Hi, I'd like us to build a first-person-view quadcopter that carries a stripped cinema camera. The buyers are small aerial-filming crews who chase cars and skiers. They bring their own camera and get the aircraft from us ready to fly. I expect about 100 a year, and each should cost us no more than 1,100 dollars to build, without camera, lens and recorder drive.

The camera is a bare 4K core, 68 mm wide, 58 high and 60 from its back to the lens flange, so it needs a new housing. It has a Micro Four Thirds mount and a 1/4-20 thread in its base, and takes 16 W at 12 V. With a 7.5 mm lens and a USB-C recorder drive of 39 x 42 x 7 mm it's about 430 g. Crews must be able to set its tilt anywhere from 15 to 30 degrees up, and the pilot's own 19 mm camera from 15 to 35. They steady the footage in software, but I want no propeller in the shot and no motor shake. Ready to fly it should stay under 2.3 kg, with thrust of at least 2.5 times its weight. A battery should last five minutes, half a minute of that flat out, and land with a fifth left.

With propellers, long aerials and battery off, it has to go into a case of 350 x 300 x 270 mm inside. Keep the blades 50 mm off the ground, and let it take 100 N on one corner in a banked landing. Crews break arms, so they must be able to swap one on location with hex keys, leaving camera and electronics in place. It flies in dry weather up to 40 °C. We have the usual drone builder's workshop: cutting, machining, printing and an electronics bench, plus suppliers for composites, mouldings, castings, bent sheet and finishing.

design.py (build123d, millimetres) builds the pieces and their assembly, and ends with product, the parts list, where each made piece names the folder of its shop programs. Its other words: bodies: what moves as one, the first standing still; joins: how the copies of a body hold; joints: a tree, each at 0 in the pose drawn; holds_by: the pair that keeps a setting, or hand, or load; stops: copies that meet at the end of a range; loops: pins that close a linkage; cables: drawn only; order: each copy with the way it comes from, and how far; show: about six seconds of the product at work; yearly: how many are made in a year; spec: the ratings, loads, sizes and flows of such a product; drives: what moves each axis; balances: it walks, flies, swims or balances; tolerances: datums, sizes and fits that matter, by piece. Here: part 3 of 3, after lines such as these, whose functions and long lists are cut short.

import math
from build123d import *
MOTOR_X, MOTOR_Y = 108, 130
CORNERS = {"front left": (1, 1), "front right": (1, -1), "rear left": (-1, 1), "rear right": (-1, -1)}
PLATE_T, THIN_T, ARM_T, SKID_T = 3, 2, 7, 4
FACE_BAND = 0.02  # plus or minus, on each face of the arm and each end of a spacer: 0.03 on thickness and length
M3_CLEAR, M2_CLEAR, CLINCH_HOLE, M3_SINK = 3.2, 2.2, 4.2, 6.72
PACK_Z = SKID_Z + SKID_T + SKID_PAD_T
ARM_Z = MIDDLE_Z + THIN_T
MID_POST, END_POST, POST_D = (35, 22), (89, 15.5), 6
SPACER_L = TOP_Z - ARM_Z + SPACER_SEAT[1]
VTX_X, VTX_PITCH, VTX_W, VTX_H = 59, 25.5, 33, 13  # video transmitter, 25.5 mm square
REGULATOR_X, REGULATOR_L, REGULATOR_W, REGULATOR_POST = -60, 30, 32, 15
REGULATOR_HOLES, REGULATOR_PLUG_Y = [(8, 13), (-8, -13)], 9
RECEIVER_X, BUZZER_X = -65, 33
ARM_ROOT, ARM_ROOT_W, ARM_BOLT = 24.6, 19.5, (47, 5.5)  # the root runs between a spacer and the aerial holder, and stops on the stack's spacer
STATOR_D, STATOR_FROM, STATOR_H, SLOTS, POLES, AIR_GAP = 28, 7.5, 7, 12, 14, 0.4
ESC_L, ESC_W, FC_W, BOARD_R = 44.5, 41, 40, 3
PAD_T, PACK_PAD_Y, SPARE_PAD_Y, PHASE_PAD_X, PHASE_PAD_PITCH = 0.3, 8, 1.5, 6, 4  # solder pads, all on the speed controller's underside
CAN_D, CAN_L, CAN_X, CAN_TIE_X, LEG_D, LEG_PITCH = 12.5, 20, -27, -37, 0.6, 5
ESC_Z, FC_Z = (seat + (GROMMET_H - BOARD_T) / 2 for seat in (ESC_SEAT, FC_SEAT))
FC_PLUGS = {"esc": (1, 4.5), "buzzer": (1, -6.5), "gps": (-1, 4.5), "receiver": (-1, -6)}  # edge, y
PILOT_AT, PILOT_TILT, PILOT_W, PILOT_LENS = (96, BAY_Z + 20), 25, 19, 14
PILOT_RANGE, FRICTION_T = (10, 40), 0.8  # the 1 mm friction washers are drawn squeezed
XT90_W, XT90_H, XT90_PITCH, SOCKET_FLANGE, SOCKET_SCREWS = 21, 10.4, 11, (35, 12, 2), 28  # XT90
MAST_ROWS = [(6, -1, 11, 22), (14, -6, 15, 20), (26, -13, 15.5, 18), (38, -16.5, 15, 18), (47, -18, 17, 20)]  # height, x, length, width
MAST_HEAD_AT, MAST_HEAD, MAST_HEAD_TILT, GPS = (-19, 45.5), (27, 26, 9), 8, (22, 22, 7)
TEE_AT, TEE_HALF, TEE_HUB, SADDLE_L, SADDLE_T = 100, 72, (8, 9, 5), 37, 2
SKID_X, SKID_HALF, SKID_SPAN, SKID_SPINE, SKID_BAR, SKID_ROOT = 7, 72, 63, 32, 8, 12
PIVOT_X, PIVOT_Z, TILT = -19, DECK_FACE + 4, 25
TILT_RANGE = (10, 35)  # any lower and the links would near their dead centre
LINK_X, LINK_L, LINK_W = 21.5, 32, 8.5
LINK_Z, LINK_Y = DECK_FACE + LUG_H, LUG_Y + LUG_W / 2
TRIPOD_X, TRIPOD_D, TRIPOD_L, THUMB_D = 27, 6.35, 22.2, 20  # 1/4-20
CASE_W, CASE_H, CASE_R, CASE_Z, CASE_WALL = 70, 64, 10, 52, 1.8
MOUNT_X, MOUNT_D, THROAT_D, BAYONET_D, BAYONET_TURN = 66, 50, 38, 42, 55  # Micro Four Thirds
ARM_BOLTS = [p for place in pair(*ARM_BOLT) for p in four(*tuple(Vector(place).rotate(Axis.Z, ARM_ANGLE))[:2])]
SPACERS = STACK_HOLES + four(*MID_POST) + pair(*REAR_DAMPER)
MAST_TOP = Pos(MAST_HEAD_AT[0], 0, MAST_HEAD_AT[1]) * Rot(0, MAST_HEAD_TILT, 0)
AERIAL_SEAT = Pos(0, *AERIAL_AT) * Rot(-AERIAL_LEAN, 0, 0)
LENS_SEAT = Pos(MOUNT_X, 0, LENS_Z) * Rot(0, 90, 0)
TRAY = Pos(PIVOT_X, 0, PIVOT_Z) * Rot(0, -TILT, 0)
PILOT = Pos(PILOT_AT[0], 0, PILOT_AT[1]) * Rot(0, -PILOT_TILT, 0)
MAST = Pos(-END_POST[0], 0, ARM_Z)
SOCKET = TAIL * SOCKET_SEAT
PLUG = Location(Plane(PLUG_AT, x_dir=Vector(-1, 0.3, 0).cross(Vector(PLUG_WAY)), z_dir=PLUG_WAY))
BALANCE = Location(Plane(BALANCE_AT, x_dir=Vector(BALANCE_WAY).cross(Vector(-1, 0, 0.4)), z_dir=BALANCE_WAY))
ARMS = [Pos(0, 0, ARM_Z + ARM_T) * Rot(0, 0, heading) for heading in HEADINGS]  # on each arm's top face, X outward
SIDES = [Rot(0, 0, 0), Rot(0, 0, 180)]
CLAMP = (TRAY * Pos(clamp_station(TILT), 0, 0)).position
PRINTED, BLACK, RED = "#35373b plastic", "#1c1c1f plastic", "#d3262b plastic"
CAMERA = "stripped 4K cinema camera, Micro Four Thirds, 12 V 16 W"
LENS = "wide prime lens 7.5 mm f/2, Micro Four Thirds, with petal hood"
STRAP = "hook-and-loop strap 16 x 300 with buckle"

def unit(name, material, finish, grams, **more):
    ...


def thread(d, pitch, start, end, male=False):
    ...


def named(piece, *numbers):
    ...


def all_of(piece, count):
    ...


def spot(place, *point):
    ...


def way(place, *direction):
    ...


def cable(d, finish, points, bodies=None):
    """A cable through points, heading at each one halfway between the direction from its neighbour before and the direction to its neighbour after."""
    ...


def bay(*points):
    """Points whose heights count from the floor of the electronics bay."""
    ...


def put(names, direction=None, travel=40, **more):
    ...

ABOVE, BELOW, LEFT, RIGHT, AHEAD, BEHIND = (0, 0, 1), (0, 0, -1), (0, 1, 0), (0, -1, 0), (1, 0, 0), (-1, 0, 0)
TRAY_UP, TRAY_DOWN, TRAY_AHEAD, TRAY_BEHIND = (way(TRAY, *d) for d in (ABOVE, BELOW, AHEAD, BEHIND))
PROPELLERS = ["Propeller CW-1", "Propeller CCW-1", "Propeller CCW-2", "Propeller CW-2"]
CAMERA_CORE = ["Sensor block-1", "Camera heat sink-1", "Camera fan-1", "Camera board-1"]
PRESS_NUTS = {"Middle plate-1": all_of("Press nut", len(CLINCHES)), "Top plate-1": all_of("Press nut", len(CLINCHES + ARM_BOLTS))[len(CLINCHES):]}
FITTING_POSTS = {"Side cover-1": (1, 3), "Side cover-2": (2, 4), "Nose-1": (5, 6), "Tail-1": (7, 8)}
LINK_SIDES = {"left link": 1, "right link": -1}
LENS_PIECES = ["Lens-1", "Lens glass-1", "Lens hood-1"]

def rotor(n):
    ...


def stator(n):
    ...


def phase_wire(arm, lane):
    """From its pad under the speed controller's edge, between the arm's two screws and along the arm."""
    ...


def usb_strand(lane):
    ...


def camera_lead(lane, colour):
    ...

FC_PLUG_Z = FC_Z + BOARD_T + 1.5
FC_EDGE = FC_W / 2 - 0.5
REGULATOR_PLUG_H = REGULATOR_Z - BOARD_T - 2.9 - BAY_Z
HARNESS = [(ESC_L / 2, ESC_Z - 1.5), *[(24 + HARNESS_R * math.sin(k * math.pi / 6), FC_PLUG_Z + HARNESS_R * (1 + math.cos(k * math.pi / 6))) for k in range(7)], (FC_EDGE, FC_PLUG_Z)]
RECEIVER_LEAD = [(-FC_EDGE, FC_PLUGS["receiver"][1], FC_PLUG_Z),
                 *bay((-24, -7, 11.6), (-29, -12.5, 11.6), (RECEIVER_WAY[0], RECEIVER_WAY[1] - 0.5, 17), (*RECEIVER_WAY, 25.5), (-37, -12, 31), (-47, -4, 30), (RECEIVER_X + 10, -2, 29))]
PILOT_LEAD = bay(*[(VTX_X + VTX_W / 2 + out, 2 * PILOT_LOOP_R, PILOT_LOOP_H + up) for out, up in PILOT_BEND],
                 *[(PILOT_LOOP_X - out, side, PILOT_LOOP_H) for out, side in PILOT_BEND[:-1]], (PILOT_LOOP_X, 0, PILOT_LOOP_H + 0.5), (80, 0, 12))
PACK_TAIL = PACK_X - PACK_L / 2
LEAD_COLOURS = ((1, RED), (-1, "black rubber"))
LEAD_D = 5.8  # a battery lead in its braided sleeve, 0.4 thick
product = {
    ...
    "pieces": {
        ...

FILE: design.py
        "Battery plug": unit("XT90 plug, 90 A", "PA6", "#f2c811 plastic", 9),
        "Balance plug": unit("JST XH plug, seven poles", "PA6", "white plastic", 1),
        "Battery strap": unit(STRAP, "fabric", "#2b2326 plastic", 7, flexible=True),
        "Buckle": unit(STRAP, "steel", "steel", 1.2),
        "Camera strap": unit(STRAP, "fabric", "#2b2326 plastic", 7, flexible=True),
        "Camera buckle": unit(STRAP, "steel", "steel", 1.2),
        "Sensor block": unit(CAMERA, "aluminium", "aluminium", 105),
        "Camera heat sink": unit(CAMERA, "aluminium", "black anodised", 62,
                                 threads=[thread(TRIPOD_D, 1.27, (TRIPOD_X, 0, CASE_Z - CASE_H / 2 + CASE_WALL), (TRIPOD_X, 0, CASE_Z - CASE_H / 2 + CASE_WALL + 8))]),
        "Camera fan": unit(CAMERA, "PBT", BLACK, 6),
        "Camera board": unit(CAMERA, "FR4", "steel", 55),
        "Lens": unit(LENS, "aluminium", "black anodised", 135),
        "Lens glass": unit(LENS, "glass", "#2a2030 paint", 25),
        "Lens hood": unit(LENS, "aluminium", "black anodised", 10),
        "Recorder drive": unit("solid-state drive, USB-C, 5 V", "aluminium", "aluminium", 28),
        "USB plug": unit("USB-C plug, straight", "PVC", "#2f5fa8 plastic", 2),
        "USB elbow": unit("USB-C plug, angled", "PVC", "#2f5fa8 plastic", 2),
        "Camera plug": unit("angled DC plug 5.5 mm", "PVC", "#45464a plastic", 6),
    },
    "bodies": {
        "frame": ["Middle plate-1"],
        **{f"{name} rotor": rotor(n) + [PROPELLERS[n - 1], f"Propeller nut-{n}"] for n, name in enumerate(CORNERS, 1)},
        "tray": ["Tray-1", "Cradle-1", "Front shell-1", "Rear shell-1", "Tripod screw-1", "Drive pocket-1", "Recorder drive-1", "USB plug-1", "USB elbow-1", "Camera plug-1",
                 "Camera strap-1", "Camera buckle-1", *CAMERA_CORE, *LENS_PIECES, *named("Lug", 3, 4), *all_of("Pivot screw", 2), *all_of("Tilt rail", 2),
                 *all_of("Rail screw", 4), *all_of("Cradle screw", 4), *all_of("Insert", 6), *all_of("Shell screw", 4), *all_of("Pocket screw", 2)],
        "left link": ["Link-1"],
        "right link": ["Link-2"],
        "clamp": ["Cross bar-1", *all_of("Clamp screw", 2)],
        "pilot camera": ["Pilot camera-1", *all_of("Friction washer", 2), *all_of("Pilot screw", 2)],
    },
    "joins": [
        *[[nut, plate, "press"] for plate, nuts in PRESS_NUTS.items() for nut in nuts],  # their knurled shanks bite into the holes
        *[[post, fitting, "press"] for fitting, posts in FITTING_POSTS.items() for post in named("Standoff", *posts)],
        *[[insert, "Front shell-1", "press"] for insert in all_of("Insert", 6)],  # knurled, and melted in
        *[[shoe, "Landing plate-1", "snap"] for shoe in all_of("Shoe", 4)],
        *[[f"Arm strap-{n}", f"Arm-{(n + 1) // 2}", "tie"] for n in range(1, 5)],
        *[[f"Saddle strap-{n}", piece, "tie"] for n in range(1, 5) for piece in (f"Saddle-{(n + 1) // 2}", f"Arm-{2 + (n + 1) // 2}")],
        # The three wide straps are drawn tight through their buckles and closed by hook and loop
        *[[strap, piece, "tie"] for strap in all_of("Battery strap", 2) for piece in ("Bottom plate-1", "Battery-1", "Landing plate-1")],
        *[["Camera strap-1", piece, "tie"] for piece in ("Front shell-1", "Tray-1")],
        ["Pack pad-1", "Bottom plate-1", "glue"],
        ["Skid pad-1", "Landing plate-1", "glue"],
        # Receivers and buzzer stick on double-sided tape
        ["Receiver-1", "Middle plate-1", "glue"],
        ["Buzzer-1", "Middle plate-1", "glue"],
        ["Satellite receiver-1", "Mast-1", "glue"],
        ["Capacitor-1", "Speed controller-1", "solder"],
        *[["Capacitor tie-1", piece, "tie"] for piece in ("Capacitor-1", "Middle plate-1")],
        ["Lens-1", "Sensor block-1", "snap"],  # a bayonet with a sprung locking pin
        ["Recorder drive-1", "Drive pocket-1", "snap"],
        # The three plugs are held by their sockets' contact springs
        ["USB plug-1", "Recorder drive-1", "press"],
        ["USB elbow-1", "Camera board-1", "press"],
        ["Camera plug-1", "Camera board-1", "press"],
    ],
    "joints": [
        *[{"name": name, "type": "hinge", "on": "frame", "moves": f"{name} rotor", "at": [a * MOTOR_X, b * MOTOR_Y, ARM_Z - STATOR_FROM], "axis": [0, 0, 1]} for name, (a, b) in CORNERS.items()],
        # To set the tilt, the pivot, link and clamp screws are eased; tightened, they clamp every pin of the mount face to face
        {"name": "camera tilt", "type": "hinge", "on": "frame", "moves": "tray", "at": [PIVOT_X, 0, PIVOT_Z], "axis": [0, -1, 0],
         "range": [a - TILT for a in TILT_RANGE], "holds_by": ["Lug-3", "Pivot bracket-1"]},
        *[{"name": f"{body} swing", "type": "hinge", "on": "frame", "moves": body, "at": [LINK_X, side * LINK_Y, LINK_Z], "axis": [0, -1, 0], "holds_by": [f"Link-{n}", f"Lug-{n}"]}
          for n, (body, side) in enumerate(LINK_SIDES.items(), 1)],
        {"name": "clamp slide", "type": "slide", "on": "tray", "moves": "clamp", "at": list(CLAMP), "axis": TRAY_AHEAD, "holds_by": ["Tilt rail-1", "Cross bar-1"]},
        {"name": "pilot tilt", "type": "hinge", "on": "frame", "moves": "pilot camera", "at": [PILOT_AT[0], 0, PILOT_AT[1]], "axis": [0, -1, 0],
         "range": [a - PILOT_TILT for a in PILOT_RANGE], "holds_by": ["Friction washer-1", "Nose-1"]},
    ],
    "loops": [{"between": [body, "clamp"], "at": [CLAMP.X, side * LINK_Y, CLAMP.Z], "axis": [0, 1, 0]} for body, side in LINK_SIDES.items()],

    "stops": [
        *[{"joint": "camera tilt", "at": a - TILT, "between": ["Tilt rail-1", "Clamp screw-1"]} for a in TILT_RANGE],
        *[{"joint": "pilot tilt", "at": a - PILOT_TILT, "between": ["Pilot camera-1", "Nose-1"]} for a in PILOT_RANGE],
    ],
    # 1300 rpm/V gives 7.35 mN m an ampere: 27 A rated, 50 A peak, and 28,860 rpm unloaded at 22.2 V.
    # A propeller takes about 0.06 N m in hover (4.7 N, 11,000 rpm) and 0.27 N m at full thrust (20 N, 22,500 rpm).
    "drives": [{"joint": name, "by": [f"Motor stator-{n}", f"Motor bell-{n}"], "rated": 0.2, "peak": 0.37, "speed": 173000, "brake": False} for n, name in enumerate(CORNERS, 1)],
    "balances": True,
    # Rail 22.2 V: the battery, through its XT90 plug (drawn unplugged: it is the main switch), the tail socket and 10 AWG leads to the speed controller and its capacitor.
    #   20 A in hover. The flight controller reads the current sensor and holds the pack to the plug's 90 A: 57 N, nearly three times the weight.
    #   Within that sum a motor takes its full thrust and peak current to steer.
    #   These leads and the pack's own wear braided polyester sleeves, and are drawn with them.
    #   The pack's silicone leads are 96 long; with bends of 15 radius the plug needs 91 to enter the slanted socket, and 84 in it.
    #   As on such aircraft, this rail has no fuse or cut-off, which would stop the rotors in the air: the flight controller warns by buzzer and goggles at 3.5 V a cell.
    #   Each motor: its own 60 A channel and three 18 AWG phase wires. Speed comes from back-EMF; there is no encoder or brake.
    # Rail 9 V, 1 A: the flight controller's first converter, to the video transmitter, which feeds the pilot camera and, by coax, both video aerials.
    # Rail 5 V, 1 A: its second converter, to the receiver (UART 1), the satellite receiver (UART 3) and the buzzer (low-side switch).
    # Rail 3.3 V, 0.3 A: its linear regulator, to the processor, barometer and log memory; the gyro has a quiet one of its own.
    #   An eight-core harness brings the flight controller the pack's voltage and carries four motor commands, current and telemetry.
    # Rail 12 V, 2 A: the camera regulator, fused, from two spare supply pads of the speed controller to the cinema camera, whose USB port feeds the recorder drive.
    #   Its inlet has a three-pole plug and its outlet a two-pole one, so that the pack can't reach the camera.
    # Stop: the disarm switch and loss of signal reach the flight controller through the receiver and cut all four channels; pulling the plug isolates.
    # The leads to the transmitter, the pilot camera and the satellite receiver are bundles of several cores; the small plugs on the boards are not drawn
    "cables": [
        *[cable(LEAD_D, colour, [(PACK_TAIL, 3 * s - 15, PACK_Z + 5), (-90, 3.3 * s - 15, PACK_Z + 3), (-114, 3.8 * s - 7.5, PACK_Z + 9), spot(PLUG, s * XT90_PITCH / 2, 0, -16), spot(PLUG, s * XT90_PITCH / 2, 0, 0)])
          for s, colour in LEAD_COLOURS],
        *[cable(1.5, RED if lane == 3 else "black rubber", [*bay(*[(x, y + lane, z + lane % 2) for x, y, z in ((PACK_TAIL, 13, -13), (-78, 14, -18), (-90, 15, -26))]),
                                                            spot(BALANCE, 1.7 * lane, 0, -11), spot(BALANCE, 2.5 * lane, 0, 0)]) for lane in range(-3, 4)],
        *[cable(LEAD_D, colour, [spot(SOCKET, 22, s * XT90_PITCH / 2, 0), *bay((-73, s * 5.7, 20), (-57, s * 6.4, 18), (CAN_TIE_X - 5, s * 9.8, 15.4), (CAN_TIE_X + 7, s * 9.7, 15.5)),
                            (2 - ESC_L / 2, s * (PACK_PAD_Y + 0.5), ESC_Z - PAD_T - LEAD_D / 2)]) for s, colour in LEAD_COLOURS],
        *[phase_wire(arm, lane) for arm in ARMS for lane in (-1, 0, 1)],
        *[cable(0.8, (RED, "black rubber", *["white plastic"] * 6)[core], [(x, FC_PLUGS["esc"][1] + core - 3.5, z) for x, z in HARNESS]) for core in range(8)],
        cable(2, "black rubber", [(FC_EDGE, 0, FC_Z - 1.5), *bay((27, 0, 7.5), (35, 0, 13), (VTX_X - VTX_W / 2, 0, 16))]),
        cable(1.5, "black rubber", [*PILOT_LEAD, spot(PILOT, -12, 0, 0)], ["frame"] * len(PILOT_LEAD) + ["pilot camera"]),
        *[cable(1.4, "gold", [*bay((VTX_X - VTX_W / 2, s * 10, 19), (35, s * 12.5, 20), (27, s * 19, 21), (16, s * 23, 21.3), (7, s * 24.8, 20.5), (2, s * 28.6, 19.6)),
                              spot(side * AERIAL_SEAT, 0, 0, -14), spot(side * AERIAL_SEAT, 0, 0, -10)]) for s, side in zip((1, -1), SIDES)],
        *[cable(1, colour, [(FC_EDGE, FC_PLUGS["buzzer"][1] - s / 2, FC_PLUG_Z), *bay((26, -6.5 - s / 2, 11.6), (BUZZER_X - 2, -5 - 0.7 * s, 14), (BUZZER_X, -3.5 - s, 18))]) for s, colour in LEAD_COLOURS],
        *[cable(0.8, colour, [(x + shift * (1.5 - core), y + math.sqrt(1 - shift**2) * (1.5 - core), z) for (x, y, z), shift in zip(RECEIVER_LEAD, (0, -0.1, -0.6, -0.9, -0.9, -0.4, 0, 0))])
          for core, colour in enumerate((RED, "black rubber", "white plastic", "yellow plastic"))],
        *[cable(1.1, "black rubber", [*bay((RECEIVER_X + 8, s * 6.5, 30), (-53, s * 14, 30.5), (-50, s * 30, 32)),
                                      *[spot(arm, *p) for p in ((66, s * 9, 1.5), (73, s, 1), (TEE_AT + 1 - SADDLE_L / 2, 0, 0.6), (TEE_AT - TEE_HUB[0] / 2, 0, 0.6))]]) for s, arm in zip((1, -1), ARMS[2:])],
        cable(2, "black rubber", [(-FC_EDGE, FC_PLUGS["gps"][1], FC_PLUG_Z), *bay((-28, 5, 11), (-38, 5, 10.6), (-48, 3.5, 12), (-60, 0, 16.5), (-74, 0, 20.3), (-82.5, 0, 22), (-87.7, 0, 26)),
                                  *[spot(MAST, x, 0, z) for z, x, _, _ in MAST_ROWS[:-1]], spot(MAST * MAST_TOP, 0, 0, MAST_HEAD[2] - GPS[2])]),
        *[cable(1.6, colour, [(3 - ESC_L / 2, s * SPARE_PAD_Y, ESC_Z - PAD_T - 0.8), *bay((-23, s * SPARE_PAD_Y, 15.3), (-27, 0.4 + s * 1.2, 9.8), (-34, 5 + s, 6.3), (-40, REGULATOR_PLUG_Y - 0.5 + s, REGULATOR_PLUG_H),
                                                                                       (REGULATOR_X + REGULATOR_L / 2, REGULATOR_PLUG_Y + s, REGULATOR_PLUG_H))]) for s, colour in LEAD_COLOURS],
        *[camera_lead(s, colour) for s, colour in LEAD_COLOURS],
        *[usb_strand(lane - 1.5) for lane in range(4)],
    ],
    # The screws that set the two cameras' tilt keep it by their patch; every other screw that goes into metal is set with removable thread locker, which is not drawn
    "order": [
        put("Middle plate-1"),
        put(PRESS_NUTS["Middle plate-1"], BELOW),
        put(all_of("Board post", 2), BELOW),
        put(all_of("Post top screw", 2), ABOVE),
        put(["Video transmitter-1", "Buzzer-1"], BELOW),  # the transmitter is bedded in heat paste, which is not drawn
        put([*all_of("Transmitter screw", 4), "Receiver-1"], ABOVE),
        put(all_of("Plate spacer", len(SPACERS)), ABOVE),
        {"group": "top plate", "steps": [put("Top plate-1"), put(PRESS_NUTS["Top plate-1"], ABOVE)]},
        put("@top plate", ABOVE),
        put(all_of("Stack screw", 4), ABOVE, 50),
        *[step for n, side in enumerate(SIDES, 1) for step in (
            {"group": f"holder {n}", "steps": [put(f"Aerial holder-{n}"), put(f"SMA jack-{n}", way(side * AERIAL_SEAT, *BELOW)), put(f"SMA nut-{n}", way(side * AERIAL_SEAT, *ABOVE))]},
            put(f"@holder {n}", way(side, *LEFT), 30),
            put(f"Arm screw-{len(ARM_BOLTS) + n}", ABOVE))],
        *[step for n, arm in enumerate(ARMS, 1) for step in (put(f"Arm-{n}", way(arm, *AHEAD)), put(named("Arm screw", n, n + len(ARMS)), BELOW))],
        put(named("Standoff", 3, 4, 5, 6), BELOW),
        put(all_of("Post screw", 2) + all_of("Plate screw", 2), ABOVE),
        {"group": "mast", "steps": [put("Mast-1"), put("Satellite receiver-1", way(MAST_TOP, *ABOVE))]},
        put("@mast", ABOVE),
        put(named("Standoff", 7, 8), BELOW),
        put(all_of("Mast screw", 2), ABOVE),
        *[step for n in range(1, 5) for step in (put(stator(n) + rotor(n), BELOW), put(named("Motor screw", *range(4 * n - 3, 4 * n + 1)), ABOVE))],
        {"group": "speed controller", "steps": [put("Speed controller-1"), put(named("Grommet", 1, 2, 3, 4), ABOVE, 15), put("Capacitor-1", BELOW)]},
        put("@speed controller", BELOW),
        put(all_of("Stack nut", 4), BELOW),
        put("Capacitor tie-1", in_place="tied"),
        {"group": "tail", "steps": [put("Tail-1"), put(["Power socket-1", *all_of("Socket pin", 2)], way(SOCKET, *BEHIND)), put(all_of("Socket screw", 2), way(SOCKET, *BEHIND))]},
        put("@tail", BELOW),  # motor wires and battery leads are soldered now, while their pads lie open
        put("Camera regulator-1", BELOW),
        put(all_of("Board screw", 2), BELOW),
        {"group": "flight controller", "steps": [put("Flight controller-1"), put(named("Grommet", 5, 6, 7, 8), ABOVE, 15)]},
        put("@flight controller", BELOW),
        put(all_of("Lock nut", 4), BELOW),
        put(all_of("Damper sleeve", 4), ABOVE),
        put(all_of("Damper bush", 4), ABOVE),
        {"group": "deck", "steps": [put("Deck-1"), put(all_of("Pivot bracket", 2) + named("Lug", 1, 2), ABOVE), put(all_of("Deck screw", 8), BELOW)]},
        put("@deck", ABOVE),
        put(all_of("Damper ring", 4), ABOVE),
        put(all_of("Damper washer", 4), ABOVE),
        put(named("Standoff", 1, 2), BELOW),
        put(all_of("Damper screw", 4), ABOVE),
        put(all_of("Arm strap", 4), in_place="wound"),
        put(all_of("Control antenna", 2), ABOVE),
        put(all_of("Saddle", 2), ABOVE),
        put(all_of("Saddle strap", 4), in_place="wound"),
        {"group": "pilot camera", "steps": [put("Pilot camera-1"), put("Friction washer-1", LEFT), put("Friction washer-2", RIGHT)]},
        {"group": "nose", "steps": [put("Nose-1"), put("@pilot camera", way(PILOT, *BEHIND)), put("Pilot screw-1", LEFT), put("Pilot screw-2", RIGHT)]},
        put("@nose", BELOW, 50),
        put(all_of("Side cover", 2), BELOW),
        put("Bottom plate-1", BELOW),
        put(all_of("Cap screw", 4) + all_of("Sunk screw", 4), BELOW),
        put("Pack pad-1", BELOW),
        {"group": "camera", "steps": [
            put("Front shell-1"),
            put(all_of("Insert", 4), TRAY_BEHIND),
            put(named("Insert", 5, 6), TRAY_UP),
            put(CAMERA_CORE, TRAY_BEHIND, 70),
            put("Rear shell-1", TRAY_BEHIND),
            put(all_of("Shell screw", 4), TRAY_BEHIND),
            put("Drive pocket-1", TRAY_UP),
            put(all_of("Pocket screw", 2), TRAY_UP),
            put("Recorder drive-1", TRAY_AHEAD, 60)]},
        {"group": "tray", "steps": [
            put("Tray-1"),
            put(all_of("Tilt rail", 2) + named("Lug", 3, 4), TRAY_DOWN),
            put(all_of("Rail screw", 4), TRAY_UP),
            put("Cradle-1", TRAY_UP),
            put(all_of("Cradle screw", 4), TRAY_UP),
            put("@camera", TRAY_UP),
            put("Tripod screw-1", TRAY_DOWN),
            put("Camera strap-1", in_place="wound"),
            put("Camera buckle-1", LEFT)]},  # it comes sewn to its strap
        put("@tray", ABOVE, 60),
        put("Pivot screw-1", LEFT),
        put("Pivot screw-2", RIGHT),
        *[put(f"{piece}-{n}", side, 20) for n, side in ((1, LEFT), (2, RIGHT)) for piece in ("Link", "Link screw")],
        put("Cross bar-1", AHEAD),
        put("Clamp screw-1", LEFT, 20),
        put("Clamp screw-2", RIGHT, 20),
        put(LENS_PIECES, TRAY_AHEAD, turn={"at": spot(TRAY * LENS_SEAT, 0, 0, 0), "axis": TRAY_AHEAD, "angle": BAYONET_TURN}),
        put("USB plug-1", TRAY_AHEAD, 20),  # plug, flat cable and elbow are sold as one lead
        put(["USB elbow-1", "Camera plug-1"], RIGHT, 12),
        *[put(f"Video aerial-{n}", way(side * AERIAL_SEAT, *ABOVE), 20) for n, side in enumerate(SIDES, 1)],
        put(["Battery-1", "Battery cells-1", *all_of("Battery end", 2)], BELOW),
        put(["Battery plug-1", "Balance plug-1"], BEHIND),  # they come on the battery's leads
        {"group": "landing gear", "steps": [put("Landing plate-1"), put("Skid pad-1", ABOVE), put(named("Shoe", 1, 3), LEFT), put(named("Shoe", 2, 4), RIGHT)]},
        put("@landing gear", BELOW),
        put(all_of("Battery strap", 2), in_place="wound"),
        put(all_of("Buckle", 2), LEFT, 10),  # they come sewn to their straps
        put(PROPELLERS, BELOW, 25),
        put(all_of("Propeller nut", 4), BELOW, 20),
    ],
    "show": [
        {"move": {"camera tilt": TILT_RANGE[0] - TILT, "pilot tilt": PILOT_RANGE[0] - PILOT_TILT}, "seconds": 1},
        {"move": {"camera tilt": TILT_RANGE[1] - TILT, "pilot tilt": PILOT_RANGE[1] - PILOT_TILT}, "seconds": 1.5},
        {"move": {"camera tilt": 0, "pilot tilt": 0}, "seconds": 0.7},
        {"move": {name: -a * b * 1800 for name, (a, b) in CORNERS.items()}, "seconds": 3.5, "steady": True},
    ],
    "tolerances": {
        "Arm": {"features": [{"at": [ARM_BOLT[0], 0, z], "place": FACE_BAND} for z in (0, ARM_T)]},
        "Plate spacer": {"features": [{"at": [(POST_D + M3_CLEAR) / 4, 0, z], "place": FACE_BAND} for z in (0, SPACER_L)]},
    },
    "spec": {
        "grams": 1900,
        "volts": 22.2,
        "loads": [{"on": f"Motor base-{n}", "newtons": 20, "way": [0, 0, 1]} for n in range(1, 5)]  # full thrust
        + [{"on": "Cradle-1", "newtons": 25, "way": [0, 0, -1]}]  # the camera at full thrust
        + [{"on": "Shoe-1", "newtons": 100, "way": [0, 0, 1], "at": [SKID_X + SKID_HALF, SKID_SPAN, 0]}],  # a banked landing on one toe, five times the weight
    },
}
